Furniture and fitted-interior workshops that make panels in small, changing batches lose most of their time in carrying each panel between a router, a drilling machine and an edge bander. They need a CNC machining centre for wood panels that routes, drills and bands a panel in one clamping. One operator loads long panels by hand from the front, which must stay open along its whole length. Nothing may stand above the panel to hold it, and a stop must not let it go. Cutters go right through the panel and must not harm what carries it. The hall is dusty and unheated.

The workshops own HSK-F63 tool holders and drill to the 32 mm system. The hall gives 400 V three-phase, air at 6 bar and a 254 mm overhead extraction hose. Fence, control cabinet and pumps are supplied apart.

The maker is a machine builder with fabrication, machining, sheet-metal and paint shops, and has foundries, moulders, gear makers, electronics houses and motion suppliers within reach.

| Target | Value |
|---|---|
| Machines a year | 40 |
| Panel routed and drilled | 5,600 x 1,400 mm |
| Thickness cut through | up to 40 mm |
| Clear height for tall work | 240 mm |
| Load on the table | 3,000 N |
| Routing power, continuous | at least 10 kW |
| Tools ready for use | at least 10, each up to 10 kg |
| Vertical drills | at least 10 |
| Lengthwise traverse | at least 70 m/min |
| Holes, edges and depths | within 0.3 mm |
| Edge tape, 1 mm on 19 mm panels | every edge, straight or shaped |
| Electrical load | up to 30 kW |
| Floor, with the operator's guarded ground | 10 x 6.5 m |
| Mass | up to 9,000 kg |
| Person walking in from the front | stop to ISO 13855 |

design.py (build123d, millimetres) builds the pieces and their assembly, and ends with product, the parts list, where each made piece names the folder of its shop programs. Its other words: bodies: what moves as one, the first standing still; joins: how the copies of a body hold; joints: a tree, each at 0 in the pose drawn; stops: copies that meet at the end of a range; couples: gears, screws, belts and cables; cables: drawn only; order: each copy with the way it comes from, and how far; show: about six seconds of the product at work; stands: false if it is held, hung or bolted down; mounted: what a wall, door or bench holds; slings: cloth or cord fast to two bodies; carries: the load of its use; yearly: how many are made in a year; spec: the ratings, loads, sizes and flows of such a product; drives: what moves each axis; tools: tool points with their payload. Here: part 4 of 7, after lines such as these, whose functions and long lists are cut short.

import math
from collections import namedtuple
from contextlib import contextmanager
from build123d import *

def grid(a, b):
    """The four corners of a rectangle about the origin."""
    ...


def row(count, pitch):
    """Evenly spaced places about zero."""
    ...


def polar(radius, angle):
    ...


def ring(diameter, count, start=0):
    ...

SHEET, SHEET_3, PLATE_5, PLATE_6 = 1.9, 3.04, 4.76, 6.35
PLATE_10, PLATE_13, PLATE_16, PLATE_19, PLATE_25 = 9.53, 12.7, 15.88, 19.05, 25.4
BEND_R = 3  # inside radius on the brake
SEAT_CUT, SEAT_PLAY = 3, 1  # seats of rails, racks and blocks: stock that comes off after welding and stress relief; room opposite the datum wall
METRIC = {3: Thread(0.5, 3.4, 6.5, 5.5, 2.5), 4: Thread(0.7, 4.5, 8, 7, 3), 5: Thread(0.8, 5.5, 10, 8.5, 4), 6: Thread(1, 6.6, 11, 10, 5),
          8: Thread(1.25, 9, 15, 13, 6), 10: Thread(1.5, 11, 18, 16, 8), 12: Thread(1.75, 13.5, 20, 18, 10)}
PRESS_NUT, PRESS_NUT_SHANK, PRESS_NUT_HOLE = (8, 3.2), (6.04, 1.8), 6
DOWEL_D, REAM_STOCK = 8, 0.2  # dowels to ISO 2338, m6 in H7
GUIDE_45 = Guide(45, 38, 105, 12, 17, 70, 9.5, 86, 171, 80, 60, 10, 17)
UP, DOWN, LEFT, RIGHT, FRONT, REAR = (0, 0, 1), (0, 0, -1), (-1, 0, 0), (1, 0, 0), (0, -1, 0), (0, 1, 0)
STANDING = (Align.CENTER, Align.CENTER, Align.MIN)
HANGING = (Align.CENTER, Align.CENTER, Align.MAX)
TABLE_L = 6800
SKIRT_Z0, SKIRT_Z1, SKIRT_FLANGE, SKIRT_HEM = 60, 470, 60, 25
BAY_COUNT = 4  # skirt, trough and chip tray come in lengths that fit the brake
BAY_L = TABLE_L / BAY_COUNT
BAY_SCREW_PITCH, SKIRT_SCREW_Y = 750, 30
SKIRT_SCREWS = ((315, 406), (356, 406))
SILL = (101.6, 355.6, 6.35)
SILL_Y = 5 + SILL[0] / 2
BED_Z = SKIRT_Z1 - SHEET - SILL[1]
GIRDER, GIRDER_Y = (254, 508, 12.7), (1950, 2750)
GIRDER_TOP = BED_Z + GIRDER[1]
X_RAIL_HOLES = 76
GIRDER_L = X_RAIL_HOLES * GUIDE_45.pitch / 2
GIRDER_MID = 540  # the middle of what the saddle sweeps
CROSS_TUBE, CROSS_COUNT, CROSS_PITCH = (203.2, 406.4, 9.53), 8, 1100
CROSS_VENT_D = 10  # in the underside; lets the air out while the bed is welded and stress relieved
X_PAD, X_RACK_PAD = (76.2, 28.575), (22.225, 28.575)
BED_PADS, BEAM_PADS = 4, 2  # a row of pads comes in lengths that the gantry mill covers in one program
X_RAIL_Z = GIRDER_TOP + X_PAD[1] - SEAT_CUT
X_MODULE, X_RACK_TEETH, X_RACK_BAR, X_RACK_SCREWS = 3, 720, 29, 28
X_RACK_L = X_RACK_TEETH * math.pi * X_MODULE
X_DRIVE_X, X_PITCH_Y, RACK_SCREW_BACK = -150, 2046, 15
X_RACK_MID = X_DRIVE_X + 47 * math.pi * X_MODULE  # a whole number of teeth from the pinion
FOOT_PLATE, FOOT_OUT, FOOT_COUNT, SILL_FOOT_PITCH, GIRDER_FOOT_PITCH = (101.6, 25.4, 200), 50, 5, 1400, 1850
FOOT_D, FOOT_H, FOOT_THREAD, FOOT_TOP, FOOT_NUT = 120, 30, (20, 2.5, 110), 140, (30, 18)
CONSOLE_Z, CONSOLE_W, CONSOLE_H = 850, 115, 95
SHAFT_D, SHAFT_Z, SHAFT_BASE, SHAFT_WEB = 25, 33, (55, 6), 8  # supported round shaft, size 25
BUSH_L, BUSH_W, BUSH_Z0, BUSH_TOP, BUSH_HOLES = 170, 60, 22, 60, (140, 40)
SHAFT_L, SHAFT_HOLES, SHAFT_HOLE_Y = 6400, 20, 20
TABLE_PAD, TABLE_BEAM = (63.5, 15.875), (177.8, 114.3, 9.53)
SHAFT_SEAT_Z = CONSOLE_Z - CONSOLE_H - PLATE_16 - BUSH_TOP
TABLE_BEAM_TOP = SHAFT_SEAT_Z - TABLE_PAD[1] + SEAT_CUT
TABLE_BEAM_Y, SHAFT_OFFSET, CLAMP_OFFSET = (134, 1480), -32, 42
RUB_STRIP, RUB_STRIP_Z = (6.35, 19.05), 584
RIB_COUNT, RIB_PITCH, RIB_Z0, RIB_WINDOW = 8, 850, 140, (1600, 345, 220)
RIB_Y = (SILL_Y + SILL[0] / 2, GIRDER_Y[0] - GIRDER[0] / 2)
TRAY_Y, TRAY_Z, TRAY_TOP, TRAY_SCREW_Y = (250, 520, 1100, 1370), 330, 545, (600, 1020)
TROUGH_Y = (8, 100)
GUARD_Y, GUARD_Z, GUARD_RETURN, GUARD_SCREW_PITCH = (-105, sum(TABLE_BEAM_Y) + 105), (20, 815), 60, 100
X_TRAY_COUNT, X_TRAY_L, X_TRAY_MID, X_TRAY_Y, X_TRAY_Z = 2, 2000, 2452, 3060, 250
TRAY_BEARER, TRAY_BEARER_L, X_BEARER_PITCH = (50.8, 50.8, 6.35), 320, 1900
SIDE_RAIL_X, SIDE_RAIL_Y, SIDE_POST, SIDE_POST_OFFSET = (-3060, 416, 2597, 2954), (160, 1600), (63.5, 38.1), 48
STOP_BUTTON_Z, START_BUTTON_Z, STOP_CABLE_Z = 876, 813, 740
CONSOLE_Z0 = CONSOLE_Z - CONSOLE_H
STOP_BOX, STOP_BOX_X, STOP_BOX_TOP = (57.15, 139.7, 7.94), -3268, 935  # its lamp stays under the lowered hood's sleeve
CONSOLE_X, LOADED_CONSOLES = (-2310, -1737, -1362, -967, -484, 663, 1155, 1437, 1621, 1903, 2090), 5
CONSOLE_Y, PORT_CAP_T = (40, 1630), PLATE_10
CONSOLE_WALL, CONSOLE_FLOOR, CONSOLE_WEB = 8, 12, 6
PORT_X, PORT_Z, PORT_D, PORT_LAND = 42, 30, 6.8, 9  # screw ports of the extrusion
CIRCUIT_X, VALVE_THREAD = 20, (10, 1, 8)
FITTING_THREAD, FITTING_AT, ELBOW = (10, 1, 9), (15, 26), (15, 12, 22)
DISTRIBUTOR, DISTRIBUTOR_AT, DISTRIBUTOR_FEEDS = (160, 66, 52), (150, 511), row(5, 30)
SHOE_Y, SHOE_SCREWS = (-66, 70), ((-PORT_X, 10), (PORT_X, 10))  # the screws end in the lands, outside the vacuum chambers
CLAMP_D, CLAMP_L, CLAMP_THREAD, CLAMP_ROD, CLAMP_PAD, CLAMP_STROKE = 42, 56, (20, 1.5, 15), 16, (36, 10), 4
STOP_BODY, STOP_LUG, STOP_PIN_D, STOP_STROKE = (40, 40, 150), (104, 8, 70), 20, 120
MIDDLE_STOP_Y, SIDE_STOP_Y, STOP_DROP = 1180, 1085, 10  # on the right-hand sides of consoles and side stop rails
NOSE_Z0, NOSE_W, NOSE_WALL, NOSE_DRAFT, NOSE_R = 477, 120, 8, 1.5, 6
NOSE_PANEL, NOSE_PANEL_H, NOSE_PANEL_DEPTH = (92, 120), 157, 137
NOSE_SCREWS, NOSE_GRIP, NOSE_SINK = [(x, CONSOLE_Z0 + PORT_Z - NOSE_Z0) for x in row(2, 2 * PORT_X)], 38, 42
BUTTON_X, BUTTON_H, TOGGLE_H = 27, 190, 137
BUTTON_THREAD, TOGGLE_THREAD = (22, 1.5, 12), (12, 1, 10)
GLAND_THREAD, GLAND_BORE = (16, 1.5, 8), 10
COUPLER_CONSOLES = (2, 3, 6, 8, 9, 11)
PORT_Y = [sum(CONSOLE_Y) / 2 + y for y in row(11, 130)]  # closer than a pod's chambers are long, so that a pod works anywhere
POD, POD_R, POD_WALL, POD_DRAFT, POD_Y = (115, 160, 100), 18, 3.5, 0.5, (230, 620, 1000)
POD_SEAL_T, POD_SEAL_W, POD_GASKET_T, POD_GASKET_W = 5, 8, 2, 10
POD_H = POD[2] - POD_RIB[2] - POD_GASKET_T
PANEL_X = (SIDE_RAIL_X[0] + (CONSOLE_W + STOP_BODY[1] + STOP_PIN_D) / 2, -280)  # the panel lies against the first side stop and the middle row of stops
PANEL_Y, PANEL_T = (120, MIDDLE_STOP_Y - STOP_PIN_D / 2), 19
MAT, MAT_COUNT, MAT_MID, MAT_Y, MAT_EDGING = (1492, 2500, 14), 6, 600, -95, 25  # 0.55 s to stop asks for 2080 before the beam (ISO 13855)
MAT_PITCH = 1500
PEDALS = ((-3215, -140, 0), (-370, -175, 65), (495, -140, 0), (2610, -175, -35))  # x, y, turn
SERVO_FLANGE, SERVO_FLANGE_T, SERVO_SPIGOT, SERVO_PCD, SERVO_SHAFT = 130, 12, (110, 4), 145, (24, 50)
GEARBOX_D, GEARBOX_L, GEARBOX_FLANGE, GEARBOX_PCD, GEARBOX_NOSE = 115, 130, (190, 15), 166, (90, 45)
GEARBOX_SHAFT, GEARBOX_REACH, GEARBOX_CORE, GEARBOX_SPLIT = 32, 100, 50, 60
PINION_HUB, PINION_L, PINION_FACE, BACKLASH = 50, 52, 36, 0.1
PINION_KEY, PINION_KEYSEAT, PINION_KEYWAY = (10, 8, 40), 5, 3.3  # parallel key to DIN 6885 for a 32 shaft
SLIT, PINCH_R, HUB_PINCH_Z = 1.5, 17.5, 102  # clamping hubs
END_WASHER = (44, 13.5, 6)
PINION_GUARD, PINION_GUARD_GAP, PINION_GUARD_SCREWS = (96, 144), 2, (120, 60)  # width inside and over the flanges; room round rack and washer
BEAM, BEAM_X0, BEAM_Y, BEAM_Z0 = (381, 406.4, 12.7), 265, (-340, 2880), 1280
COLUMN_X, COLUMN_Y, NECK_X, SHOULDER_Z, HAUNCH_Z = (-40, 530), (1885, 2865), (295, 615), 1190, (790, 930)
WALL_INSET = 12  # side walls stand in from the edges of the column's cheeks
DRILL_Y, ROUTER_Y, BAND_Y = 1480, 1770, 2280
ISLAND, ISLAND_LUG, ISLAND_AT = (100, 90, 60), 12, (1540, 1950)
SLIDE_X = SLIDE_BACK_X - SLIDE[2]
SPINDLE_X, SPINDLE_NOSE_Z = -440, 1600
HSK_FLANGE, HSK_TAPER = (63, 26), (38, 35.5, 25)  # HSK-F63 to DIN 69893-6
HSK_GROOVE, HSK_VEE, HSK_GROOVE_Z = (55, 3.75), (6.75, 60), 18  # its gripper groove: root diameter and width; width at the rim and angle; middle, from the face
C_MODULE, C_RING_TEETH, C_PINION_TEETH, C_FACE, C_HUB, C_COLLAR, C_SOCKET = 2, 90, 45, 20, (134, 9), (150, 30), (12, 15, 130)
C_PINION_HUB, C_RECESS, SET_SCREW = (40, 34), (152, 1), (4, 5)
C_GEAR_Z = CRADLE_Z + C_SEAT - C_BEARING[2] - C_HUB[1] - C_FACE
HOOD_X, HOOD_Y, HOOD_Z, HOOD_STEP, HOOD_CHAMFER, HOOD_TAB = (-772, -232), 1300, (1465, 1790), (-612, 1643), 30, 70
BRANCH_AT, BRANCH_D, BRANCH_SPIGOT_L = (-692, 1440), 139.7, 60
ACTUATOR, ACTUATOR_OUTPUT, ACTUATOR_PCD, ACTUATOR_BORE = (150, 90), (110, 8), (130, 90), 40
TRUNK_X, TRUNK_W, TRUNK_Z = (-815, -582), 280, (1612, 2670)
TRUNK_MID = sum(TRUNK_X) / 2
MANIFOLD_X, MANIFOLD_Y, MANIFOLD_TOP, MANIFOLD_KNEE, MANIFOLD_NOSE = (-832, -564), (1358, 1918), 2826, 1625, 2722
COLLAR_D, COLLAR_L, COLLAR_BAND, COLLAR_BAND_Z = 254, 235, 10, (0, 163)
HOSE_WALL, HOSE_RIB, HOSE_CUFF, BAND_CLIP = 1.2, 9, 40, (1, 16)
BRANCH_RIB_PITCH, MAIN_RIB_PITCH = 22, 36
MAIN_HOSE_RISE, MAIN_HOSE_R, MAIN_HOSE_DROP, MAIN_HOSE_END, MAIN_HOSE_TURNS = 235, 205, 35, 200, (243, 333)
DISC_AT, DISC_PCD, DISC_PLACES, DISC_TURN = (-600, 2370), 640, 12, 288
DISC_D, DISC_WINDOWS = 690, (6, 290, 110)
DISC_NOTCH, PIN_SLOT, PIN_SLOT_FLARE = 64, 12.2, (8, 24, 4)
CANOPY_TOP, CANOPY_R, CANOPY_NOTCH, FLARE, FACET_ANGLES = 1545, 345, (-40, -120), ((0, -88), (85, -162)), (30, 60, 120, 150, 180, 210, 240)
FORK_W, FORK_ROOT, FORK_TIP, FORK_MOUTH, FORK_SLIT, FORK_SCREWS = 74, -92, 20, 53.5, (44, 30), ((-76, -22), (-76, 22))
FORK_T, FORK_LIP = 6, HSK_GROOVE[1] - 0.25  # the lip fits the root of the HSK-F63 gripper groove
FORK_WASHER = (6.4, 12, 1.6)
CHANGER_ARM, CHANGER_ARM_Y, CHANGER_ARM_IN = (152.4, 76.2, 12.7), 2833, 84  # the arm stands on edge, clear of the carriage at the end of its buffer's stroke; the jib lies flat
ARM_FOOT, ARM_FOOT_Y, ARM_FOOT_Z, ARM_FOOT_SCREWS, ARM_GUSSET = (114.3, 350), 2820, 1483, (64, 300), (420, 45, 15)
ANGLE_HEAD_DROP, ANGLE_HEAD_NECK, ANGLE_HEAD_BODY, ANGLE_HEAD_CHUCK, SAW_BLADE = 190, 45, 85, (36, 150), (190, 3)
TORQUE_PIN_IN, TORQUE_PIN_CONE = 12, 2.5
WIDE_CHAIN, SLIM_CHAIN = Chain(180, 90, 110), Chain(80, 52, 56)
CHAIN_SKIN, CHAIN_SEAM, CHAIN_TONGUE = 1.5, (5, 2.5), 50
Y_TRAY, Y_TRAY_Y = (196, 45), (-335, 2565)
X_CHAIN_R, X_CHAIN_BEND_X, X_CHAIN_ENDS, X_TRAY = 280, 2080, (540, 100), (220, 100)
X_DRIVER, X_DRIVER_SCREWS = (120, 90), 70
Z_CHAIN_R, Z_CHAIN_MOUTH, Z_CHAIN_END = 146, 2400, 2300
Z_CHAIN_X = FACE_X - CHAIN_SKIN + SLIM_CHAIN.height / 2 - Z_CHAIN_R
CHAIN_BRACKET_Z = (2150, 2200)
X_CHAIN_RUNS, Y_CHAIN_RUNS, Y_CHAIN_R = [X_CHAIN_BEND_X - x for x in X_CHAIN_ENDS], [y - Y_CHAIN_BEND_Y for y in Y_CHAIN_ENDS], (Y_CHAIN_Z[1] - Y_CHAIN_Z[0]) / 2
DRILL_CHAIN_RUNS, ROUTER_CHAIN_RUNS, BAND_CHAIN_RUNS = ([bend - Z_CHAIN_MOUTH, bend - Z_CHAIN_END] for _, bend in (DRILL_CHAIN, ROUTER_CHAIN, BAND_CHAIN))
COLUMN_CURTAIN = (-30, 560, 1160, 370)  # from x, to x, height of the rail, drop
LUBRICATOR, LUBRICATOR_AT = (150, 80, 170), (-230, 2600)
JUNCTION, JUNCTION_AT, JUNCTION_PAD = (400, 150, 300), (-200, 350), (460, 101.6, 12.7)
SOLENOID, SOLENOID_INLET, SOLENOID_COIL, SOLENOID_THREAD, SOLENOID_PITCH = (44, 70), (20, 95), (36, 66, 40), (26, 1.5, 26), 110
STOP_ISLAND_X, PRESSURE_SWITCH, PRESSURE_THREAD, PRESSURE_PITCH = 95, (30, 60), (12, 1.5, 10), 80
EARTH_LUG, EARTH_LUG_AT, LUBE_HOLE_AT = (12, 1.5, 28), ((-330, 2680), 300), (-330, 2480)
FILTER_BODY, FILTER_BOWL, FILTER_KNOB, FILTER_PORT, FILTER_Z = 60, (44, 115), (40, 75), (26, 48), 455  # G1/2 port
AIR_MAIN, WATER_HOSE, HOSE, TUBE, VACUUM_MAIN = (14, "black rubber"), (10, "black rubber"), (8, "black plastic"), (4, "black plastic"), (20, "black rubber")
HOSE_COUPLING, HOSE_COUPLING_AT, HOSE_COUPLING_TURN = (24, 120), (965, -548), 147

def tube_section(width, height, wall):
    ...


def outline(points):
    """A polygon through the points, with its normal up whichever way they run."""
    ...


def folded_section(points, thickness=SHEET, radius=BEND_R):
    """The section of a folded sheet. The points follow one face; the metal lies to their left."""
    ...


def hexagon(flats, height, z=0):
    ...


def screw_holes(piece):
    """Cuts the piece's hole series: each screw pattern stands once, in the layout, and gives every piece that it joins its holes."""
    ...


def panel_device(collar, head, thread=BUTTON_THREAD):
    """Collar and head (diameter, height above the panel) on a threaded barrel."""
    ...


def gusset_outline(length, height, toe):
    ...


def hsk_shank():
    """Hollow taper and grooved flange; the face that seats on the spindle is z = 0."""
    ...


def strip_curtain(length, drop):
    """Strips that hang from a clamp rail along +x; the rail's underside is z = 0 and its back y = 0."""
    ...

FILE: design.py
def manifold_roof_line():
    """From the rear foot over the top to the nose, measured from the trunk's middle and the manifold's floor."""
    floor = TRUNK_Z[1] + SHEET
    line = [(MANIFOLD_Y[1], floor), (MANIFOLD_Y[1], MANIFOLD_TOP), (MANIFOLD_KNEE, MANIFOLD_TOP), (MANIFOLD_Y[0], MANIFOLD_NOSE), (MANIFOLD_Y[0], floor)]
    return [(y - ROUTER_Y, z - floor) for y, z in line]


def make_manifold_floor():
    with BuildPart() as floor:
        with BuildSketch():
            with Locations((0, sum(MANIFOLD_Y) / 2 - ROUTER_Y)):
                Rectangle(MANIFOLD_X[1] - MANIFOLD_X[0], MANIFOLD_Y[1] - MANIFOLD_Y[0])
            RectangleRounded(TRUNK_X[1] - TRUNK_X[0] - 4 * SHEET, TRUNK_W - 4 * SHEET, BEND_R, mode=Mode.SUBTRACT)
            with Locations((BRANCH_AT[0] - TRUNK_MID, BRANCH_AT[1] - ROUTER_Y)):
                Circle(BRANCH_D / 2 - SHEET, mode=Mode.SUBTRACT)
        extrude(amount=-SHEET)
    return floor.part


def make_manifold_roof():
    with BuildPart() as roof:
        extrude(Plane.YZ * folded_section(manifold_roof_line()), amount=(MANIFOLD_X[1] - MANIFOLD_X[0]) / 2 - SHEET, both=True)
        Hole(COLLAR_D / 2 - 2 * SHEET)
    return roof.part


def make_manifold_side():
    with BuildPart() as side:
        extrude(outline(manifold_roof_line()), amount=SHEET / 2, both=True)
    return side.part


def make_duct_collar():
    with BuildPart() as collar:
        Cylinder(COLLAR_D / 2, COLLAR_L, align=STANDING)
        Hole(COLLAR_D / 2 - SHEET)
    return collar.part


def make_collar_band():
    with BuildPart() as band:
        Cylinder(COLLAR_D / 2 + SHEET_3, COLLAR_BAND, align=STANDING)
        Hole(COLLAR_D / 2)
    return band.part


def make_branch_hose():
    length = TRUNK_Z[1] - HOOD_STEP[1] - SHEET - 2 * (BRANCH_SPIGOT_L - HOSE_CUFF)
    count = 2 * round((length - 2 * HOSE_CUFF) / BRANCH_RIB_PITCH)
    inside = [(BRANCH_D / 2 + HOSE_RIB * (k % 2), HOSE_CUFF + k * (length - 2 * HOSE_CUFF) / count) for k in range(count + 1)]
    inside = [(BRANCH_D / 2, 0), *inside, (BRANCH_D / 2, length)]
    with BuildPart() as hose:
        revolve(Plane.XZ * outline(inside + [(r + HOSE_WALL, z) for r, z in inside[::-1]]))
        add(Pos(Z=HOSE_CUFF / 2) * make_branch_clip())  # the lower clip is made in one with the hose, unlike the upper one
    return hose.part


def make_main_hose():
    """Rises from the collar, arches over and hangs in a loop on its way to the shop's overhead duct."""
    arch, sag = (Vector(*polar(MAIN_HOSE_R, turn)) for turn in MAIN_HOSE_TURNS)
    top, up = Vector(0, 0, HOSE_CUFF + MAIN_HOSE_RISE), Vector(0, 0, MAIN_HOSE_R)
    low = top + 2 * arch - Vector(0, 0, MAIN_HOSE_DROP)
    with BuildLine() as course:
        Line((0, 0, HOSE_CUFF), top)
        ThreePointArc(top, top + arch + up, top + 2 * arch)
        Line(top + 2 * arch, low)
        ThreePointArc(low, low + sag - up, low + 2 * sag)
        Line(low + 2 * sag, low + 2 * sag + Vector(0, 0, MAIN_HOSE_END))
    path, side = course.wire(), Vector(RIGHT)
    count = 2 * round(path.length / MAIN_RIB_PITCH)
    hoops = [(Plane.XY, COLLAR_D / 2)]
    for k in range(count + 1):
        ahead = path.tangent_at(k / count)
        side = (side - ahead * side.dot(ahead)).normalized()
        hoops.append((Plane(path.position_at(k / count), x_dir=side, z_dir=ahead), COLLAR_D / 2 + HOSE_RIB * (k % 2)))
    skins = [[Wire.make_circle(r + wall, plane) for plane, r in hoops] for wall in (0, HOSE_WALL)]
    walls = [face for skin in skins for face in Shell.make_loft(skin, ruled=True).faces()]
    with BuildPart() as hose:
        add(Solid(Shell(walls + [Face(skins[1][k], [skins[0][k]]) for k in (0, -1)])))
    return hose.part


def hose_clip(spigot):
    inside = spigot / 2 + HOSE_WALL
    with Locations((inside + 3, 0)):
        Box(10, 24, BAND_CLIP[1])
    Cylinder(inside + BAND_CLIP[0], BAND_CLIP[1])
    Hole(inside)


def make_branch_clip():
    with BuildPart() as clip:
        hose_clip(BRANCH_D)
    return clip.part


def make_main_clip():
    with BuildPart() as clip:
        hose_clip(COLLAR_D)
    return clip.part


# ---------------------------------------------------------------- tool changer

def make_changer_foot():
    with BuildPart() as foot:
        Box(*ARM_FOOT, PLATE_19, align=STANDING)
        screw_holes("Changer foot")
    return foot.part

def make_changer_arm():
    with BuildPart() as arm:
        extrude(Plane.YZ * tube_section(*CHANGER_ARM), amount=BEAM_X0 - PLATE_19 - DISC_AT[0] + CHANGER_ARM[0] / 2 + WALL_INSET)
    return arm.part


def make_changer_jib():
    with BuildPart() as jib:
        extrude(Plane.YZ * tube_section(*CHANGER_ARM), amount=CHANGER_ARM_Y - CHANGER_ARM[1] / 2 - DISC_AT[1] - CHANGER_ARM_IN)
    return jib.part


def make_changer_gusset():
    with BuildPart() as gusset:
        extrude(gusset_outline(*ARM_GUSSET), amount=PLATE_13 / 2, both=True)
    return gusset.part


def make_canopy():
    """Twelve-sided, and cut away where the spindle comes down for a tool."""
    with BuildPart() as canopy:
        with BuildSketch():
            RegularPolygon(CANOPY_R, DISC_PLACES, major_radius=False, rotation=180 / DISC_PLACES)
            with Locations(CANOPY_NOTCH):
                RectangleRounded(2 * CANOPY_R, 2 * CANOPY_R, 20, align=(Align.MIN, Align.MAX), mode=Mode.SUBTRACT)
        extrude(amount=PLATE_10)
        screw_holes("Canopy")
    return canopy.part


def make_canopy_facet():
    """Hangs from the canopy's edge, on x = 0, and flares out over the tools."""
    spread = math.tan(math.pi / DISC_PLACES)
    (_, knee), (out, drop) = FLARE
    half, slope = (CANOPY_R - SHEET_3) * spread - 0.2, Vector(out, 0, drop - knee)
    with BuildPart() as facet:
        extrude(Plane.XZ * folded_section([FLARE[1], FLARE[0], (0, 0)], SHEET_3), amount=half, both=True)
        with BuildSketch(Plane((0, 0, knee), x_dir=slope, z_dir=slope.cross(Vector(FRONT)))):
            Polygon((12, -half), (slope.length, -half - out * spread), (slope.length, half + out * spread), (12, half), align=None)
        extrude(amount=SHEET_3)
    return facet.part


def disc_place():
    """The notch that lets a holder through, and beside it the slot that keeps an angle head's torque pin clocked."""
    start, end, flare = PIN_SLOT_FLARE
    with BuildSketch() as place:
        SlotCenterPoint((DISC_NOTCH, 0), (0, 0), DISC_NOTCH)
        with Locations((0, C_SOCKET[2] / 2)):
            Circle(PIN_SLOT / 2)
            side = [(0, PIN_SLOT / 2), (start, PIN_SLOT / 2), (end, PIN_SLOT / 2 + flare)]
            add(outline(side + [(x, -y) for x, y in side[::-1]]))
    return place.sketch


def make_tool_disc():
    """Reaches out under the forks' arms, so that the tools' weight doesn't bend them."""
    with BuildPart() as disc:
        with BuildSketch():
            Circle(DISC_D / 2)
            Circle(ACTUATOR_BORE / 2, mode=Mode.SUBTRACT)
            with PolarLocations(DISC_WINDOWS[1] / 2, DISC_WINDOWS[0]):
                Circle(DISC_WINDOWS[2] / 2, mode=Mode.SUBTRACT)
            with PolarLocations(DISC_PCD / 2, DISC_PLACES):
                add(disc_place(), mode=Mode.SUBTRACT)
        extrude(amount=PLATE_13)
        screw_holes("Tool disc")
    return disc.part


def fork_rebate():
    """The way of a holder's flange over the fork's lip."""
    with BuildSketch() as rebate:
        SlotCenterPoint((FORK_TIP, 0), (0, 0), DISC_NOTCH)
    return rebate.sketch


def make_tool_fork():
    """The lips of its two springy arms snap into a holder's gripper groove, whose vee leads them in."""
    with BuildPart() as fork:
        with BuildSketch():
            with Locations((FORK_ROOT, 0)):
                RectangleRounded(FORK_TIP - FORK_ROOT, FORK_W, 4, align=(Align.MIN, Align.CENTER))
            Circle(HSK_GROOVE[0] / 2 + 0.05, mode=Mode.SUBTRACT)
            SlotOverall(2 * FORK_SLIT[0] + FORK_SLIT[1], FORK_SLIT[1], mode=Mode.SUBTRACT)
            mouth = [(0, FORK_MOUTH / 2), (FORK_TIP / 2, FORK_MOUTH / 2), (FORK_TIP, FORK_MOUTH / 2 + 3)]
            add(outline(mouth + [(x, -y) for x, y in mouth[::-1]]), mode=Mode.SUBTRACT)
        extrude(amount=FORK_T)
        extrude(Pos(Z=FORK_LIP) * fork_rebate(), amount=FORK_T - FORK_LIP, mode=Mode.SUBTRACT)
        screw_holes("Tool fork")
    return fork.part


def make_fork_washer():
    with BuildPart() as washer:
        Cylinder(FORK_WASHER[1] / 2, FORK_WASHER[2], align=STANDING)
        Hole(FORK_WASHER[0] / 2)
    return washer.part


def angle_head_body():
    add(hsk_shank())
    with Locations((0, 0, -HSK_FLANGE[1])):
        Cylinder(ANGLE_HEAD_NECK / 2, ANGLE_HEAD_DROP - HSK_FLANGE[1], align=HANGING)
    with Locations((0, 0, -2 * HSK_FLANGE[1])):
        Cylinder(ANGLE_HEAD_BODY / 2, 22)
        Box(22, C_SOCKET[2] / 2 + 10, 22, align=(Align.CENTER, Align.MIN, Align.CENTER))
    pin, top = C_SOCKET[0] / 2 - 0.05, C_GEAR_Z - C_COLLAR[1] - SPINDLE_NOSE_Z + TORQUE_PIN_IN - 2 * TORQUE_PIN_CONE
    with Locations((0, C_SOCKET[2] / 2, top)):  # the torque pin, by which the C ring turns the head
        Cylinder(pin, top + 2 * HSK_FLANGE[1], align=HANGING)
        Cone(pin, pin - TORQUE_PIN_CONE, 2 * TORQUE_PIN_CONE, align=STANDING)
    with Locations((0, 0, -ANGLE_HEAD_DROP)):
        Cylinder(ANGLE_HEAD_BODY / 2, ANGLE_HEAD_BODY - 15)


def make_angle_head():
    with BuildPart() as head:
        angle_head_body()
        with Locations([facing((0, 0, -ANGLE_HEAD_DROP), way) for way in (RIGHT, REAR)]):
            Cylinder(ANGLE_HEAD_CHUCK[0] / 2, ANGLE_HEAD_CHUCK[1])
    return head.part


def make_saw_head():
    with BuildPart() as head:
        angle_head_body()
        with Locations(facing((ANGLE_HEAD_BODY / 2 + 10, 0, -ANGLE_HEAD_DROP - 12), RIGHT)):
            Cylinder(ANGLE_HEAD_CHUCK[0] / 2, 34)
            Cylinder(SAW_BLADE[0] / 2, SAW_BLADE[1])
    return head.part


# ---------------------------------------------------------------- energy chains and supply

def energy_chain(chain, radius, runs, tongues):
    """A closed-link chain that bends about the origin toward +x. runs: the straight lengths on -y and +y;
    tongues: for each, whether its mounting tongue continues the outer wall (1) or the inner one (-1)."""
    arc = math.pi * radius
    counts = [max(round(length / chain.pitch), 1) for length in (runs[0], arc, runs[1])]
    pins = [(-runs[0] * (1 - k / counts[0]), -90) for k in range(counts[0])] + [(0, -90 + 180 * k / counts[1]) for k in range(counts[1])]
    pins += [(-runs[1] * k / counts[2], 90) for k in range(counts[2] + 1)]

    def corner(pin, out):
        return Vector(pin[0], 0) + Vector(*polar(radius + out, pin[1]))

    def link(a, b, inset):
        """One link between two pins, short of each by half the seam."""
        corners = []
        for out, ends in ((chain.height / 2 - inset, (a, b)), (inset - chain.height / 2, (b, a))):
            start, end = (corner(pin, out) for pin in ends)
            gap = (end - start).normalized() * (CHAIN_SEAM[0] / 2 + inset)
            corners += [start + gap, end - gap]
        return Face(Wire.make_polygon(corners))

    with BuildPart() as band:
        for inset, mode in ((0, Mode.ADD), (CHAIN_SKIN, Mode.SUBTRACT)):
            half = chain.height / 2 - CHAIN_SEAM[1] - inset
            spine = Face(Wire.make_polygon([corner(pin, half) for pin in pins] + [corner(pin, -half) for pin in pins[::-1]]))
            extrude(spine, amount=chain.width / 2 - CHAIN_SEAM[1] - inset, both=True, mode=mode)
            extrude([link(a, b, inset) for a, b in zip(pins, pins[1:])], amount=chain.width / 2 - inset, both=True, mode=mode)
        for side, run, tongue in zip((-1, 1), runs, tongues):
            with Locations((CHAIN_SEAM[0] / 2 - run, side * (radius + tongue * (chain.height - CHAIN_SKIN) / 2))):
                Box(CHAIN_TONGUE + CHAIN_SEAM[0] / 2, CHAIN_SKIN, 0.6 * chain.width, align=(Align.MAX, Align.CENTER, Align.CENTER))
    return band.part


def make_x_chain():
    with BuildPart() as chain:
        add(energy_chain(WIDE_CHAIN, X_CHAIN_R, X_CHAIN_RUNS, (1, -1)))
        screw_holes("X chain")
    return chain.part


def make_y_chain():
    with BuildPart() as chain:
        add(energy_chain(WIDE_CHAIN, Y_CHAIN_R, Y_CHAIN_RUNS, (1, -1)))
        screw_holes("Y chain")
    return chain.part


def make_drill_chain():
    with BuildPart() as chain:
        add(energy_chain(SLIM_CHAIN, Z_CHAIN_R, DRILL_CHAIN_RUNS, (-1, -1)))
        screw_holes("Drill chain")
    return chain.part


def make_router_chain():
    with BuildPart() as chain:
        add(energy_chain(SLIM_CHAIN, Z_CHAIN_R, ROUTER_CHAIN_RUNS, (-1, -1)))
        screw_holes("Router chain")
    return chain.part


def make_band_chain():
    with BuildPart() as chain:
        add(energy_chain(SLIM_CHAIN, Z_CHAIN_R, BAND_CHAIN_RUNS, (-1, -1)))
        screw_holes("Band chain")
    return chain.part


def channel(width, height):
    return folded_section([(-width / 2, height), (-width / 2, 0), (width / 2, 0), (width / 2, height)])


def make_x_chain_tray():
    with BuildPart() as tray:
        extrude(Plane.YZ * channel(*X_TRAY), amount=X_TRAY_L / 2, both=True)
        screw_holes("X chain tray")
    return tray.part


def make_y_chain_tray():
    with BuildPart() as tray:
        extrude(Plane.YZ * channel(*Y_TRAY), amount=Y_TRAY_Y[1] - Y_TRAY_Y[0])
        screw_holes("Y chain tray")
    return tray.part


def make_x_chain_driver():
    with BuildPart() as driver:
        section = folded_section([(0, X_DRIVER[1]), (0, 0), (X_TRAY_Y - COLUMN_Y[1] + WIDE_CHAIN.width / 2, 0)], PLATE_6, 8)
        extrude(Plane.YZ * section, amount=X_DRIVER[0] / 2, both=True)
        screw_holes("X chain driver")
    return driver.part


def make_z_chain_driver():
    reach = Z_CHAIN_X - Z_CHAIN_R + SLIM_CHAIN.height / 2 + PLATE_6 - SLIDE_X
    knee, top = CHAIN_BRACKET_Z[1] - CHAIN_BRACKET_Z[0], Z_CHAIN_END - CHAIN_BRACKET_Z[0]
    with BuildPart() as driver:
        extrude(Plane.XZ * folded_section([(0, 0), (0, knee), (reach, knee), (reach, top)], PLATE_6, 8), amount=SLIM_CHAIN.width / 2, both=True)
        screw_holes("Z chain driver")
    return driver.part


def make_column_curtain():
    with BuildPart() as curtain:
        add(strip_curtain(COLUMN_CURTAIN[1] - COLUMN_CURTAIN[0], COLUMN_CURTAIN[3]))
        screw_holes("Column curtain")
    return curtain.part


def make_lubricator():
    with BuildPart() as pump:
        Box(LUBRICATOR[0] + 4 * ISLAND_LUG, LUBRICATOR[1], 6, align=STANDING)
        with BuildSketch():
            RectangleRounded(*LUBRICATOR[:2], 15)
        extrude(amount=LUBRICATOR[2])
        screw_holes("Lubricator")
    return pump.part


def make_junction_box():
    with BuildPart() as box:
        Box(JUNCTION[0] + 4 * ISLAND_LUG, JUNCTION[2], 6, align=STANDING)
        Box(JUNCTION[0], JUNCTION[2], JUNCTION[1], align=STANDING)
        with GridLocations(JUNCTION[0] / 4, 1, 4, 1):
            Box(45, 120, JUNCTION[1] + 28, align=STANDING)
        screw_holes("Junction box")
    return box.part


def make_table_valve():
    with BuildPart() as valve:
        panel_device(SOLENOID, SOLENOID_INLET, SOLENOID_THREAD)
        with Locations((0, 0, SOLENOID[1] / 2)):
            Box(*SOLENOID_COIL, align=(Align.CENTER, Align.MIN, Align.CENTER))
    return valve.part


def make_pressure_switch():
    with BuildPart() as switch:
        panel_device(PRESSURE_SWITCH, (12, PRESSURE_SWITCH[1] + 12), PRESSURE_THREAD)
    return switch.part


def make_hose_coupling():
    """Socket, plug and two hose nuts in a row along z."""
    d, length = HOSE_COUPLING
    with BuildPart() as coupling:
        Cylinder(d / 3, length, align=STANDING)
        with Locations((0, 0, length / 2)):
            Cylinder(d / 2 - 1, 0.4 * length)
        for z in (0.1 * length, 0.8 * length):
            hexagon(d, 0.1 * length, z)
        Hole(HOSE[0] / 2)
    return coupling.part


def make_earth_lug():
    width, thickness, length = EARTH_LUG
    with BuildPart() as lug:
        Cylinder(width / 2, thickness, align=STANDING)
        Box(length, 0.7 * width, thickness, align=(Align.MIN, Align.CENTER, Align.MIN))
        with Locations((length, 0)):
            Box(length / 2, 0.7 * width, 0.7 * width, align=(Align.MAX, Align.CENTER, Align.MIN))
        screw_holes("Earth lug")
    return lug.part


def make_air_service_unit():
    """Its bracket lies on z = 0 and y is up."""
    with BuildPart() as unit:
        Box(FILTER_BODY + 4 * ISLAND_LUG, FILTER_BODY, 6, align=STANDING)
        Box(FILTER_BODY, FILTER_BODY, FILTER_BODY, align=STANDING)
        for (d, length), way in ((FILTER_BOWL, FRONT), (FILTER_KNOB, REAR)):
            with Locations(facing((0, 0, FILTER_BODY / 2), way)):
                Cylinder(d / 2, length, align=STANDING)
        with Locations([facing((0, 0, FILTER_BODY / 2), way) for way in (RIGHT, LEFT, UP)]):
            Cylinder(FILTER_PORT[0] / 2, FILTER_PORT[1], align=STANDING)  # inlet, outlet for the table, outlet for the head
        screw_holes("Air service unit")
    return unit.part


# ---------------------------------------------------------------- layout: the tables that it fills

ScrewHole = namedtuple("ScrewHole", "at along d depth pitch drilled bore sink reamed", defaults=(0, 0, 0, 0, False))
PLACES, HOLES, NUTS, BODIES, BODY_OF = {}, {}, {}, {"bed": []}, {}
JOINS, JOINTS, COUPLES, DRIVES, STOPS, SLINGS, CABLES, ORDER, ON_FLOOR, SIDE_STOPS = [], [], [], [], [], [], [], [], [], []
OPEN_STEPS = [ORDER]


def facing(point, way, x_way=None):
    """The place of a piece whose z axis points that way."""
    return Plane(point, x_dir=x_way or (REAR if abs(Vector(way).X) > 0.9 else RIGHT), z_dir=way).location


def turned(place, way):
    return tuple(round(v, 6) + 0 for v in (Location((0, 0, 0), place.orientation) * Pos(way)).position)


def place_of(copy):
    piece, _, number = copy.rpartition("-")
    return PLACES[piece][int(number) - 1]


def spot(copy, *point):
    """Where a point of a piece lies in the machine."""
    return tuple(round(v, 3) for v in (place_of(copy) * Pos(*point)).position)


def put(piece, place, body):
    PLACES.setdefault(piece, []).append(place)
    copy = f"{piece}-{len(PLACES[piece])}"
    BODIES.setdefault(body, []).append(copy)
    BODY_OF[copy] = body
    return copy


def step(parts, way, travel):
    """way: the side that the parts come from, or a list of moves from their place outward."""
    way_in = {"path": way} if isinstance(way, list) else {"from": way, "travel": travel}
    OPEN_STEPS[-1].append({"put": list(parts), **(way_in if OPEN_STEPS[-1] else {})})


def fit(piece, place, body, way=UP, travel=100, **joins):
    """Places one copy, brings it in from that way, and joins it: weld=[copies], press=[copies] and so on."""
    copy = put(piece, place, body)
    step([copy], way, travel)
    JOINS.extend([copy, other, kind] for kind, others in joins.items() for other in others)
    return copy


def fit_unit(parts, place, way=UP, travel=100):
    """Places the parts of one bought unit, {piece: body}, and brings them in together."""
    unit = [put(piece, place, body) for piece, body in parts.items()]
    step(unit, way, travel)
    return unit


@contextmanager
def built_aside(name, way=UP, travel=100):
    OPEN_STEPS.append([])
    yield
    steps = OPEN_STEPS.pop()
    OPEN_STEPS[-1].append({"group": name, "steps": steps})
    step(["@" + name], way, travel)


def note_hole(copy, mouth, *sizes, **more):
    """Enters a hole in the series of that copy's piece. The mouth's z axis points out of the work."""
    local = place_of(copy).inverse() * mouth
    hole = ScrewHole(tuple(round(v, 3) + 0 for v in local.position), turned(local, DOWN), *sizes, **more)
    series = HOLES.setdefault(copy.rpartition("-")[0], [])
    if not any(math.dist(hole.at, other.at) < 0.01 for other in series):
        series.append(hole)


def note_thread(copy, mouth, d, pitch, engaged, wall=None):
    """A tapped hole: through a wall, or blind with room for the tap's lead."""
    if wall:
        note_hole(copy, mouth, d, wall, pitch)
    else:
        depth = math.ceil(engaged + 2 * pitch)
        note_hole(copy, mouth, d, depth, pitch, math.ceil(depth + 3 * pitch))


def note_dowel(copy, mouth, depth, blind=False):
    """A reamed hole for a dowel: through that depth, or blind with room for the reamer's lead."""
    note_hole(copy, mouth, DOWEL_D, depth + blind, drilled=(depth + 4) * blind, reamed=True)


def screws(d, length, face, points, through, grip, into, wall=None, sink=0, head="Cap", travel=None, path=None):
    """A pattern of screws. face lies on the tapped piece, its z toward the heads; grip is the thickness of what they pass through.
    All are set with medium-strength threadlocker."""
    size, pattern = METRIC[d], []
    for point in points:
        mouth = face * Pos(*point)
        pattern.append(put(f"{head} screw M{d}x{length}", mouth * Pos(0, 0, grip - sink), BODY_OF[into]))
        note_thread(into, mouth, d, size.pitch, length - grip + sink, wall)
        for copy in through:
            sunk = {"bore": size.bore, "sink": sink} if sink and copy == through[0] else {}
            note_hole(copy, mouth * Pos(0, 0, grip), size.clear, grip, **sunk)
    step(pattern, path or turned(face, UP), travel or length + sink + 5)
    return pattern


def press_nuts(sheet, face, points):
    """M4 nuts pressed into the back of a sheet that is too thin to be tapped."""
    nuts = [put("Press nut", face * Pos(*point, -SHEET), BODY_OF[sheet]) for point in points]
    step(nuts, turned(face, DOWN), 30)
    for nut, point in zip(nuts, points):
        note_hole(sheet, face * Pos(*point), PRESS_NUT_HOLE, SHEET)
        JOINS.append([nut, sheet, "press"])
    NUTS.setdefault(sheet, []).extend(nuts)


def screws_in_nuts(sheet, length, through, grip, **more):
    shank = PRESS_NUT_SHANK[1]
    for nut in NUTS[sheet]:
        screws(4, length, place_of(nut) * Pos(Z=shank), [(0, 0)], [through] if through else [], grip + SHEET - shank, nut, shank + PRESS_NUT[1], **more)


def screw_in(piece, mouth, into, thread, wall=None, moving=None):
    """A bought part with a threaded stub, (diameter, pitch, length), in a tapped hole."""
    note_thread(into, mouth, *thread, wall)
    unit = fit_unit({piece: BODY_OF[into], **(moving or {})}, mouth, turned(mouth, UP), thread[2] + 10)
    return unit if moving else unit[0]


def on_pads(piece, line, count, points):
    """Shares a row of screws out among one line of pads."""
    share = len(points) // count
    return [(f"{piece}-{line * count + k + 1}", points[k * share:(k + 1) * share]) for k in range(count)]


def lay_rail(piece, guide, holes, place, pads, length, wall):
    """A profile rail with a screw in every hole. pads: (piece, line, count)"""
    rail = fit(piece, place, BODY_OF[f"{pads[0]}-1"], turned(place, UP), 60)
    for pad, points in on_pads(*pads, [(x, 0) for x in row(holes, guide.pitch)]):
        screws(guide.screw, length, place, points, [rail], guide.height, pad, wall, guide.sink)
    return rail


def bolt_block(piece, guide, place, plate, grip, length, sink=0, path=None):
    """A ball block under a plate; place is that of the rail's seat."""
    block = fit(piece, place, BODY_OF[plate], turned(place, DOWN), 60)
    screws(guide.thread, length, place * Pos(0, 0, guide.top), grid(guide.along, guide.across), [plate], grip, block, guide.deep, sink, path=path)
    return block


def joint(name, kind, on, moves, at, axis, span=None, **more):
    JOINTS.append({"name": name, "type": kind, "on": on, "moves": moves, "at": tuple(at), "axis": axis, **({"range": span} if span else {}), **more})


def drive(name, by, rated, peak, speed, **more):
    DRIVES.append({"joint": name, "by": list(by), "rated": rated, "peak": peak, "speed": speed, **more})


def copies(piece, shape):
    return [place * shape for place in PLACES[piece]]


def made(folder, material, finish, **more):
    return {"folder": folder, "material": material, "finish": finish, **more}


def stub(d, pitch, length, top=0, male=True):
    """A thread on the z axis, from top downward."""
    return {"male": male, "d": d, "pitch": pitch, "from": (0, 0, top), "to": (0, 0, top - length)}


def tapped(piece):
    return [{"male": False, "d": h.d, "pitch": h.pitch, "from": h.at, "to": tuple(Vector(h.at) + Vector(h.along) * h.depth)} for h in HOLES.get(piece, []) if h.pitch]


def bought(piece, name, material, finish, grams, *threads, **more):
    listed = {"threads": [*threads, *tapped(piece)]} if threads or tapped(piece) else {}
    return {"bought": name, "material": material, "finish": finish, "grams": grams, **listed, **more}


def pinch(hub, shaft, z):
    """A screw across a hub's slit draws it tight on the shaft."""
    screws(5, 16, place_of(hub) * facing((PINCH_R, -SLIT / 2, z), REAR), [(0, 0)], [hub], 30, hub, 25, sink=24, travel=100)
    JOINS.append([hub, shaft, "clamp"])


def rack_drive(axis, body, plate, wall, seat, pinion_piece, pitch_d, rack, sense, motor_piece, towards):
    """Servo, gearbox and keyed pinion, standing on a plate. towards: the angle at which the rack lies, seen from the pinion."""
    wheel, rotor = f"{axis} pinion", f"{axis} rotor"
    shaft_at = seat * Rot(Z=towards)
    with built_aside(f"{axis} gearbox", UP, 160):
        case, hub, shaft = put("Gearbox", seat, body), put("Gearbox input", seat, rotor), put("Gearbox output", shaft_at, wheel)
        step([case, hub, shaft], UP, 0)
        fit("Pinion key", shaft_at * Pos(GEARBOX_SHAFT / 2 - PINION_KEYSEAT, 0, PINION_L / 2 - GEARBOX_REACH), wheel, turned(shaft_at, RIGHT), 30)
        pinion = fit(pinion_piece, shaft_at * Pos(0, 0, -GEARBOX_REACH), wheel, DOWN, 70)
        fit("End washer", shaft_at * facing((0, 0, -GEARBOX_REACH), DOWN), wheel, DOWN, 20)
        screws(12, 30, shaft_at * facing((0, 0, 1 - GEARBOX_REACH), DOWN), [(0, 0)], [], END_WASHER[2] + 1, shaft, 28)
    screws(10, 30, seat, ring(GEARBOX_PCD, 4), [case], GEARBOX_FLANGE[1], plate, wall)
    flange = seat * Pos(0, 0, GEARBOX_L)
    motor = fit_unit({motor_piece: body, f"{motor_piece} rotor": rotor}, flange * Rot(Z=180 if axis == "x" else 90), UP, 70)
    pinch(hub, motor[1], HUB_PINCH_Z)
    screws(8, 25, flange, ring(SERVO_PCD, 4, 45), [motor[0]], SERVO_FLANGE_T, case, 20)
    joint(wheel, "hinge", body, wheel, seat.position, UP)
    joint(rotor, "hinge", body, rotor, flange.position, UP)
    COUPLES.append({"follows": wheel, "drive": axis, "ratio": sense * 360 / (math.pi * pitch_d), "between": [pinion, rack]})
    COUPLES.append({"follows": rotor, "drive": wheel, "ratio": 10, "between": [hub, shaft], "unit": True})
    return motor


def fit_pinion_guard(piece, place, plate):
    """Hangs under the plate before the gearbox comes down into it."""
    guard = fit(piece, place, BODY_OF[plate], DOWN)
    screws(5, 8, place * facing((0, 0, 0), DOWN), grid(*PINION_GUARD_SCREWS), [guard], SHEET, plate, head="Button")


def set_screw(hub, z, tip, outside, travel=None):
    """A set screw along a hub's +x, whose tip bears on a key or flat at that radius."""
    note_thread(hub, place_of(hub) * facing((outside, 0, z), RIGHT), SET_SCREW[0], METRIC[SET_SCREW[0]].pitch, SET_SCREW[1], outside - tip + 0.7)
    fit("Set screw", place_of(hub) * facing((tip + SET_SCREW[1], 0, z), RIGHT), BODY_OF[hub], turned(place_of(hub), RIGHT), travel or outside)


# ---------------------------------------------------------------- layout of the bed

def weld_bed():
    """Girders, ribs and table beams in one MIG weldment. It is stress relieved and straightened; then all pads are milled, each row to its own level, and tapped."""
    def half(pair, x, mid=0):
        return pair[x > mid]

    girder_z, girder_xs, table_xs = BED_Z + GIRDER[1] / 2, [GIRDER_MID + x for x in row(2, GIRDER_L)], row(2, TABLE_L / 2)
    cross_xs, rib_xs = [GIRDER_MID + x for x in row(CROSS_COUNT, CROSS_PITCH)], row(RIB_COUNT, RIB_PITCH)

    def run(piece, xs, y, z, way, bearers):
        """Two lengths end to end, each welded to what carries it."""
        first = fit(piece, Pos(xs[0], y, z), "bed", way, 600, weld=bearers[:len(bearers) // 2])
        return [first, fit(piece, Pos(xs[1], y, z), "bed", way, 600, weld=bearers[len(bearers) // 2:] + [first] * (piece != "Rub strip"))]

    def pads(piece, middle, length, y, z, tubes, turn=0):
        """A row of pads on two tubes; every second one may be turned round."""
        for k, x in enumerate(row(BED_PADS, length / BED_PADS)):
            fit(piece, Pos(middle + x, y, z) * Rot(Z=k % 2 * turn), "bed", UP, 600, weld=[half(tubes, x)])

    front = run("Girder", girder_xs, GIRDER_Y[0], girder_z, UP, [])
    crosses = [fit("Cross tube", Pos(x, sum(GIRDER_Y) / 2, girder_z) * Rot(Z=90), "bed", REAR, weld=[half(front, x, GIRDER_MID)]) for x in cross_xs]
    for cross in crosses:
        note_hole(cross, place_of(cross) * facing((0, 0, -CROSS_TUBE[1] / 2), DOWN), CROSS_VENT_D, CROSS_TUBE[2])
    rear = run("Girder", girder_xs, GIRDER_Y[1], girder_z, REAR, crosses)
    ribs = [fit("Table rib", facing((x - PLATE_19 / 2, RIB_Y[0], RIB_Z0), RIGHT), "bed", FRONT, weld=[half(front, x, GIRDER_MID)]) for x in rib_xs]
    sills = run("Sill", table_xs, SILL_Y, BED_Z + SILL[1] / 2, FRONT, ribs)
    for y in TABLE_BEAM_Y:
        beams = run("Table beam", table_xs, y, TABLE_BEAM_TOP - TABLE_BEAM[1] / 2, UP, ribs)
        pads("Table pad", 0, SHAFT_L, y + SHAFT_OFFSET, TABLE_BEAM_TOP, beams, 180)
        for beam, way in zip(beams, (LEFT, RIGHT)):
            fit("Table beam cap", facing((way[0] * TABLE_L / 2, y, TABLE_BEAM_TOP - TABLE_BEAM[1] / 2), way), "bed", way, weld=[beam])
    run("Rub strip", table_xs, TABLE_BEAM_Y[0] - (TABLE_BEAM[0] + RUB_STRIP[0]) / 2, RUB_STRIP_Z, FRONT, ["Table beam-1", "Table beam-2"])
    for y, girders in zip(GIRDER_Y, (front, rear)):
        pads("X rail pad", GIRDER_MID, 2 * GIRDER_L, y, GIRDER_TOP, girders)
    pads("X rack pad", X_RACK_MID, X_RACK_L, X_PITCH_Y - RACK_SCREW_BACK, GIRDER_TOP, front)
    for y, girders in zip(GIRDER_Y, (front, rear)):
        for girder, way in zip(girders, (LEFT, RIGHT)):
            fit("Buffer pad", facing((GIRDER_MID + way[0] * GIRDER_L, y, girder_z), way, (0, way[0], 0)), "bed", way, weld=[girder])
    rows = ((sills, RIB_Y[0], 90, 0, SILL_FOOT_PITCH), (front, GIRDER_Y[0] + GIRDER[0] / 2, 90, GIRDER_MID, GIRDER_FOOT_PITCH),
            (rear, GIRDER_Y[1] - GIRDER[0] / 2, -90, GIRDER_MID, GIRDER_FOOT_PITCH))
    for tubes, y, turn, mid, pitch in rows:
        for x in row(FOOT_COUNT, pitch):
            fit("Foot plate", Pos(mid + x, y, BED_Z) * Rot(Z=turn), "bed", DOWN, 50, weld=[half(tubes, x)])
    fit("Stop box", Pos(STOP_BOX_X, TABLE_BEAM_Y[0], TABLE_BEAM_TOP), "bed", weld=["Table beam-1"])
    fit("Junction pad", facing((JUNCTION_AT[0], GIRDER_Y[1] + GIRDER[0] / 2, JUNCTION_AT[1]), REAR), "bed", REAR, weld=rear[:1])
    for x in (tray + bearer for tray in row(X_TRAY_COUNT, X_TRAY_L) for bearer in row(2, X_BEARER_PITCH)):
        fit("Tray bearer", Pos(X_TRAY_MID + x, GIRDER_Y[1] + GIRDER[0] / 2, X_TRAY_Z) * Rot(Z=90), "bed", REAR, weld=[half(rear, X_TRAY_MID + x, GIRDER_MID)])
    for k, x in enumerate(row(X_TRAY_COUNT, X_TRAY_L)):
        fit("X chain tray", Pos(X_TRAY_MID + x, X_TRAY_Y, X_TRAY_Z), "bed", REAR, 300, weld=[f"Tray bearer-{2 * k + n}" for n in (1, 2)])


def distributor_seat():
    return facing((DISTRIBUTOR_AT[0], TROUGH_Y[1] - SHEET, DISTRIBUTOR_AT[1]), FRONT)


def fit_out_bed():
    for k in range(3 * FOOT_COUNT):
        plate = f"Foot plate-{k + 1}"
        x, y, _ = spot(plate, FOOT_OUT, 0, 0)
        note_hole(plate, Pos(x, y, BED_Z), FOOT_THREAD[0] + 2, FOOT_PLATE[1])
        with built_aside(f"foot {k + 1}", DOWN, FOOT_TOP):
            ON_FLOOR.append(fit("Levelling foot", Pos(x, y, 0), "bed"))
            fit("Foot nut", Pos(x, y, BED_Z - FOOT_PLATE[1] - FOOT_NUT[1]), "bed")
        fit("Foot nut", Pos(x, y, BED_Z), "bed", [(0, 0, 40), turned(place_of(plate), (150, 0, 0)), (0, 0, 600)])
    for k, y in enumerate(GIRDER_Y):
        lay_rail("X rail", GUIDE_45, X_RAIL_HOLES, Pos(GIRDER_MID, y, X_RAIL_Z), ("X rail pad", k, BED_PADS), 40, X_PAD[1] - SEAT_CUT)
    rack = fit("X rack", Pos(X_RACK_MID, X_PITCH_Y, X_RAIL_Z), "bed")
    for pad, points in on_pads("X rack pad", 0, BED_PADS, [(x, -RACK_SCREW_BACK) for x in row(X_RACK_SCREWS, X_RACK_L / X_RACK_SCREWS)]):
        screws(8, 35, place_of(rack), points, [rack], X_RACK_BAR, pad, X_RACK_PAD[1] - SEAT_CUT, sink=9)
    for k, y in enumerate(TABLE_BEAM_Y):
        seat = Pos(0, y + SHAFT_OFFSET, SHAFT_SEAT_Z)
        shaft = fit("Console shaft", seat, "bed")
        staggered = [(x, SHAFT_HOLE_Y * (-1) ** n) for n, x in enumerate(row(SHAFT_HOLES, SHAFT_L / SHAFT_HOLES))]
        for pad, points in on_pads("Table pad", k, BED_PADS, staggered):
            screws(6, 16, seat, points, [shaft], SHAFT_BASE[1], pad, TABLE_PAD[1] - SEAT_CUT)
    for k, x in enumerate(row(BAY_COUNT, BAY_L)):
        tray = fit("Chip tray", Pos(x, (TRAY_Y[1] + TRAY_Y[2]) / 2, TRAY_Z), "bed", UP, 500)
        for n, offset in enumerate(row(2, RIB_PITCH)):
            screws(6, 12, Pos(x + offset, 0, TRAY_Z), [(0, y) for y in TRAY_SCREW_Y], [tray], SHEET, f"Table rib-{2 * k + n + 1}", head="Button")
        if abs(x - DISTRIBUTOR_AT[0]) < BAY_L / 2:
            with built_aside("feed skirt", FRONT):
                skirt = fit("Feed skirt", Pos(x, 0, SKIRT_Z1), "bed")
                press_nuts(skirt, facing((0, 0, 0), FRONT), SKIRT_SCREWS)
                screws_in_nuts(skirt, 8, None, 0, head="Button")
            for point in SKIRT_SCREWS:  # room for the nuts
                note_hole(f"Sill-{1 + (x > 0)}", facing((0, SILL_Y - SILL[0] / 2, 0), FRONT) * Pos(*point), PRESS_NUT[0] + 4, SILL[2])
            with built_aside("feed trough", FRONT, 120):
                trough = fit("Feed trough", Pos(x, 0, SKIRT_Z1), "bed")
                press_nuts(trough, distributor_seat(), [(s, 0) for s in row(2, DISTRIBUTOR[0] + ISLAND_LUG)])
        else:
            skirt = fit("Skirt", Pos(x, 0, SKIRT_Z1), "bed", FRONT)
            trough = fit("Hose trough", Pos(x, 0, SKIRT_Z1), "bed", FRONT, 120)
        screws(6, 12, Pos(x, SKIRT_SCREW_Y, SKIRT_Z1 - SHEET), [(s, 0) for s in row(3, BAY_SCREW_PITCH)], [trough, skirt], 2 * SHEET,
               f"Sill-{1 + (x > 0)}", SILL[2], head="Button")


weld_bed()
fit_out_bed()


# ---------------------------------------------------------------- layout of the table

def fit_stop(name, rail, place, cap=None):
    """A stop pin cylinder on the side of a console or side stop rail, or over a cap in the screw ports of its end."""
    body, caps = BODY_OF[rail], [cap] if cap else []
    unit = fit_unit({"Stop cylinder": body, "Stop pin": name}, place * Pos(0, PLATE_5 * len(caps)))
    length, wall = (30, 26) if cap else (20, None)
    screws(8, length, place * facing((0, 0, PORT_Z - CONSOLE_H), REAR), [(x, 0) for x in row(2, 2 * PORT_X)], unit[:1] + caps, STOP_LUG[1] + PLATE_5 * len(caps), rail, wall)
    joint(name, "slide", body, name, spot(unit[0], 0, STOP_BODY[1] / 2, 0), UP, (0, STOP_STROKE))
    drive(name, unit, rated=200, peak=290, speed=300)
    return unit[0]


def beside_rail(x, y):
    return Pos(x + CONSOLE_W / 2, y, CONSOLE_Z - STOP_DROP) * Rot(Z=-90)

def fit_console(n, x):
    body, clamps = f"console {n}", (f"front clamp {n}", f"rear clamp {n}")
    with built_aside(body, RIGHT, TABLE_L / 2 - x + BUSH_L):
        console = fit("Console", facing((x, CONSOLE_Y[1], CONSOLE_Z0), FRONT), body)
        for y, clamp in zip(TABLE_BEAM_Y, clamps):
            shoe = fit("Console shoe", Pos(x, y, CONSOLE_Z0 - PLATE_16), body, DOWN)
            screws(8, 20, facing((x, y, CONSOLE_Z0), DOWN, LEFT), SHOE_SCREWS, [shoe], PLATE_16, console, sink=8.5)
            bush = fit("Ball bush", Pos(x, y + SHAFT_OFFSET, SHAFT_SEAT_Z), body, DOWN)
            screws(8, 20, place_of(bush) * Pos(0, 0, BUSH_TOP), grid(*BUSH_HOLES), [shoe], PLATE_16, bush, 16, sink=8.5)
            brake = screw_in("Clamp cylinder", facing((x, y + CLAMP_OFFSET, CONSOLE_Z0 - PLATE_16), DOWN), shoe, CLAMP_THREAD, PLATE_16, {"Clamp plunger": clamp})
            joint(clamp, "slide", body, clamp, spot(brake[0], 0, 0, CLAMP_L), UP, (0, CLAMP_STROKE))
            drive(clamp, brake, rated=480, peak=480, speed=50)
        for side in row(2, 2 * CIRCUIT_X):
            for y in PORT_Y:
                screw_in("Port valve", Pos(x + side, y, CONSOLE_Z), console, VALVE_THREAD, CONSOLE_WALL)
        cap = fit("Console port cap", facing((x, CONSOLE_Y[0], CONSOLE_Z0), FRONT), body, FRONT, glue=[console])  # screwed on a bead of flange sealant
        for side in row(2, 2 * FITTING_AT[0]):
            screw_in("Hose fitting", place_of(cap) * Pos(side, FITTING_AT[1], PORT_CAP_T), cap, FITTING_THREAD, PORT_CAP_T)
        nose = fit("Console nose", facing((x, CONSOLE_Y[0] - PORT_CAP_T, NOSE_Z0), FRONT), body, FRONT)
        screws(8, 60, place_of(cap), [(s, PORT_Z) for s in row(2, 2 * PORT_X)], [nose, cap], PORT_CAP_T + NOSE_GRIP + NOSE_SINK, console, 26, sink=NOSE_SINK)
        panel = place_of(nose) * Pos(0, 0, NOSE_PANEL_DEPTH)
        screw_in("Valve button", panel * Pos(-BUTTON_X, BUTTON_H), nose, BUTTON_THREAD, NOSE_WALL)
        screw_in("Air coupler" if n in COUPLER_CONSOLES else "Valve button", panel * Pos(BUTTON_X, BUTTON_H), nose, BUTTON_THREAD, NOSE_WALL)
        screw_in("Stop pin valve", panel * Pos(-BUTTON_X, TOGGLE_H), nose, TOGGLE_THREAD, NOSE_WALL)
        cap = fit("Console cap", facing((x, CONSOLE_Y[1] + PLATE_5, CONSOLE_Z0), FRONT), body, REAR, glue=[console])  # flange sealant
        fit_stop(f"rear stop {n}", console, Pos(x, CONSOLE_Y[1], CONSOLE_Z), cap)
        middle = fit_stop(f"middle stop {n}", console, beside_rail(x, MIDDLE_STOP_Y))

    # A console is pushed along until its shoe meets a neighbour's shoe, or a stop cylinder stands between it and a side stop rail.
    others = [(other, BUSH_L, [f"Console shoe-{2 * n - 1}", f"Console shoe-{2 * k + 1}"]) for k, other in enumerate(CONSOLE_X)]
    others += [(other, CONSOLE_W + STOP_BODY[1], [console, SIDE_STOPS[k]] if other < x else [middle, f"Side stop rail-{k + 1}"]) for k, other in enumerate(SIDE_RAIL_X)]
    ends = (max((other - x + room, pair) for other, room, pair in others if other < x), min((other - x - room, pair) for other, room, pair in others if other > x))
    joint(body, "slide", "bed", body, spot(bush, 0, 0, SHAFT_Z), RIGHT, [end for end, _ in ends],
          after=dict.fromkeys(clamps, CLAMP_STROKE), holds_by=[brake[1], f"Table beam-{3 + (x > 0)}"])
    STOPS.extend({"joint": body, "at": end, "between": pair} for end, pair in ends)


def fit_side_rail(n, x):
    posts = []
    for k, y in enumerate(TABLE_BEAM_Y):
        posts.append(fit("Side post", Pos(x, y + SIDE_POST_OFFSET, TABLE_BEAM_TOP), "bed"))
    rail = fit("Side stop rail", facing((x, SIDE_RAIL_Y[1], CONSOLE_Z0), FRONT), "bed")
    for k, post in enumerate(posts):
        points = [(s, 0) for s in row(2, 2 * CIRCUIT_X)]
        screws(8, 110, place_of(post), points, [rail], CONSOLE_Z0 + CONSOLE_FLOOR - TABLE_BEAM_TOP, f"Table beam-{2 * k + 1 + (x > 0)}", TABLE_BEAM[2], travel=220)
        for point in points:  # the heads bear on the rail's floor; screw and key go in through its top
            note_hole(rail, place_of(post) * Pos(*point, CONSOLE_Z - TABLE_BEAM_TOP), METRIC[8].bore, CONSOLE_WALL)
            note_hole(post, place_of(post) * Pos(*point, CONSOLE_Z0 - TABLE_BEAM_TOP), METRIC[10].clear, CONSOLE_Z0 - TABLE_BEAM_TOP)
    SIDE_STOPS.append(fit_stop(f"side stop {n}", rail, beside_rail(x, SIDE_STOP_Y)))


def fit_table():
    """Consoles slide on from the right-hand end, so they and the side stop rails go on from left to right."""
    jobs = [(x, fit_console, n + 1) for n, x in enumerate(CONSOLE_X)] + [(x, fit_side_rail, n + 1) for n, x in enumerate(SIDE_RAIL_X)]
    block = fit("Distributor", distributor_seat(), "bed", FRONT, 120)
    screws_in_nuts("Feed trough-1", 12, block, 6)
    for x in DISTRIBUTOR_FEEDS:
        note_hole("Feed trough-1", place_of(block) * Pos(x, 0), 25, SHEET)
    for x, job, n in sorted(jobs):
        job(n, x)
    for k, way in enumerate((LEFT, RIGHT)):
        guard = fit("End guard", Pos(way[0] * (TABLE_L / 2 + PLATE_10), sum(GUARD_Y) / 2, GUARD_Z[0]) * Rot(Z=180 * (1 - k)), "bed", way)
        for cap in (f"Table beam cap-{k + 1}", f"Table beam cap-{k + 3}"):
            screws(8, 16, place_of(cap) * Pos(0, 0, PLATE_10), [(s, 0) for s in row(2, GUARD_SCREW_PITCH)], [guard], SHEET_3, cap, PLATE_10)

    box = "Stop box-1"
    for piece, z in (("Emergency stop", STOP_BUTTON_Z), ("Start button", START_BUTTON_Z)):
        screw_in(piece, facing((STOP_BOX_X + STOP_BOX[0] / 2, TABLE_BEAM_Y[0], z), RIGHT), box, BUTTON_THREAD, STOP_BOX[2])
    screw_in("Cable gland", facing((STOP_BOX_X, TABLE_BEAM_Y[0] + STOP_BOX[1] / 2, STOP_CABLE_Z), REAR), box, GLAND_THREAD, STOP_BOX[2])
    lid = fit("Stop box lid", Pos(STOP_BOX_X, TABLE_BEAM_Y[0], STOP_BOX_TOP), "bed")
    screws(4, 12, place_of(lid), [(0, y) for y in row(2, STOP_BOX[1] - STOP_BOX[2])], [lid], PLATE_5, box, head="Button")
    screw_in("Signal lamp", place_of(lid) * Pos(0, 0, PLATE_5), lid, BUTTON_THREAD, PLATE_5)


def set_up_work():
    """Pods, panel, mats and pedals."""
    def mat_under(x):
        return f"Safety mat-{1 + round((x - mat_xs[0]) / MAT_PITCH)}"

    seals = []
    for n, x in enumerate(CONSOLE_X[:LOADED_CONSOLES]):
        for y in POD_Y:
            with built_aside(f"pod {len(seals) + 1}"):
                pod = fit("Pod", Pos(x, y, CONSOLE_Z + POD_GASKET_T), f"console {n + 1}")
                fit("Pod gasket", Pos(x, y, CONSOLE_Z), BODY_OF[pod], DOWN, glue=[pod], rests=[f"Console-{n + 1}"])  # held by vacuum in use
                seals.append(fit("Pod seal", Pos(x, y, CONSOLE_Z + POD_GASKET_T + POD_H), BODY_OF[pod], glue=[pod]))
    panel = fit("Panel", Pos(sum(PANEL_X) / 2, sum(PANEL_Y) / 2, CONSOLE_Z + POD[2]), "panel")
    joint("panel", "slide", "bed", "panel", spot(panel, 0, 0, 0), UP, (0, 150), loose=True)
    mat_xs = [MAT_MID + x for x in row(MAT_COUNT, MAT_PITCH)]
    for x in mat_xs:
        ON_FLOOR.extend(fit(piece, Pos(x, MAT_Y, 0), "bed", FRONT, 1300) for piece in ("Mat edging", "Safety mat"))
    for x, y, turn in PEDALS:
        hood, _ = fit_unit({"Foot switch": "bed", "Foot switch pedal": "bed"}, Pos(x, y, MAT[2]) * Rot(Z=turn))
        JOINS.append([hood, mat_under(x), "rests"])
    lying = Pos(*HOSE_COUPLING_AT, MAT[2] + HOSE_COUPLING[0] / 2) * Rot(Z=HOSE_COUPLING_TURN) * facing((0, 0, 0), RIGHT)
    fit("Hose coupling", lying, "bed", rests=[mat_under(HOSE_COUPLING_AT[0])])


fit_table()
set_up_work()
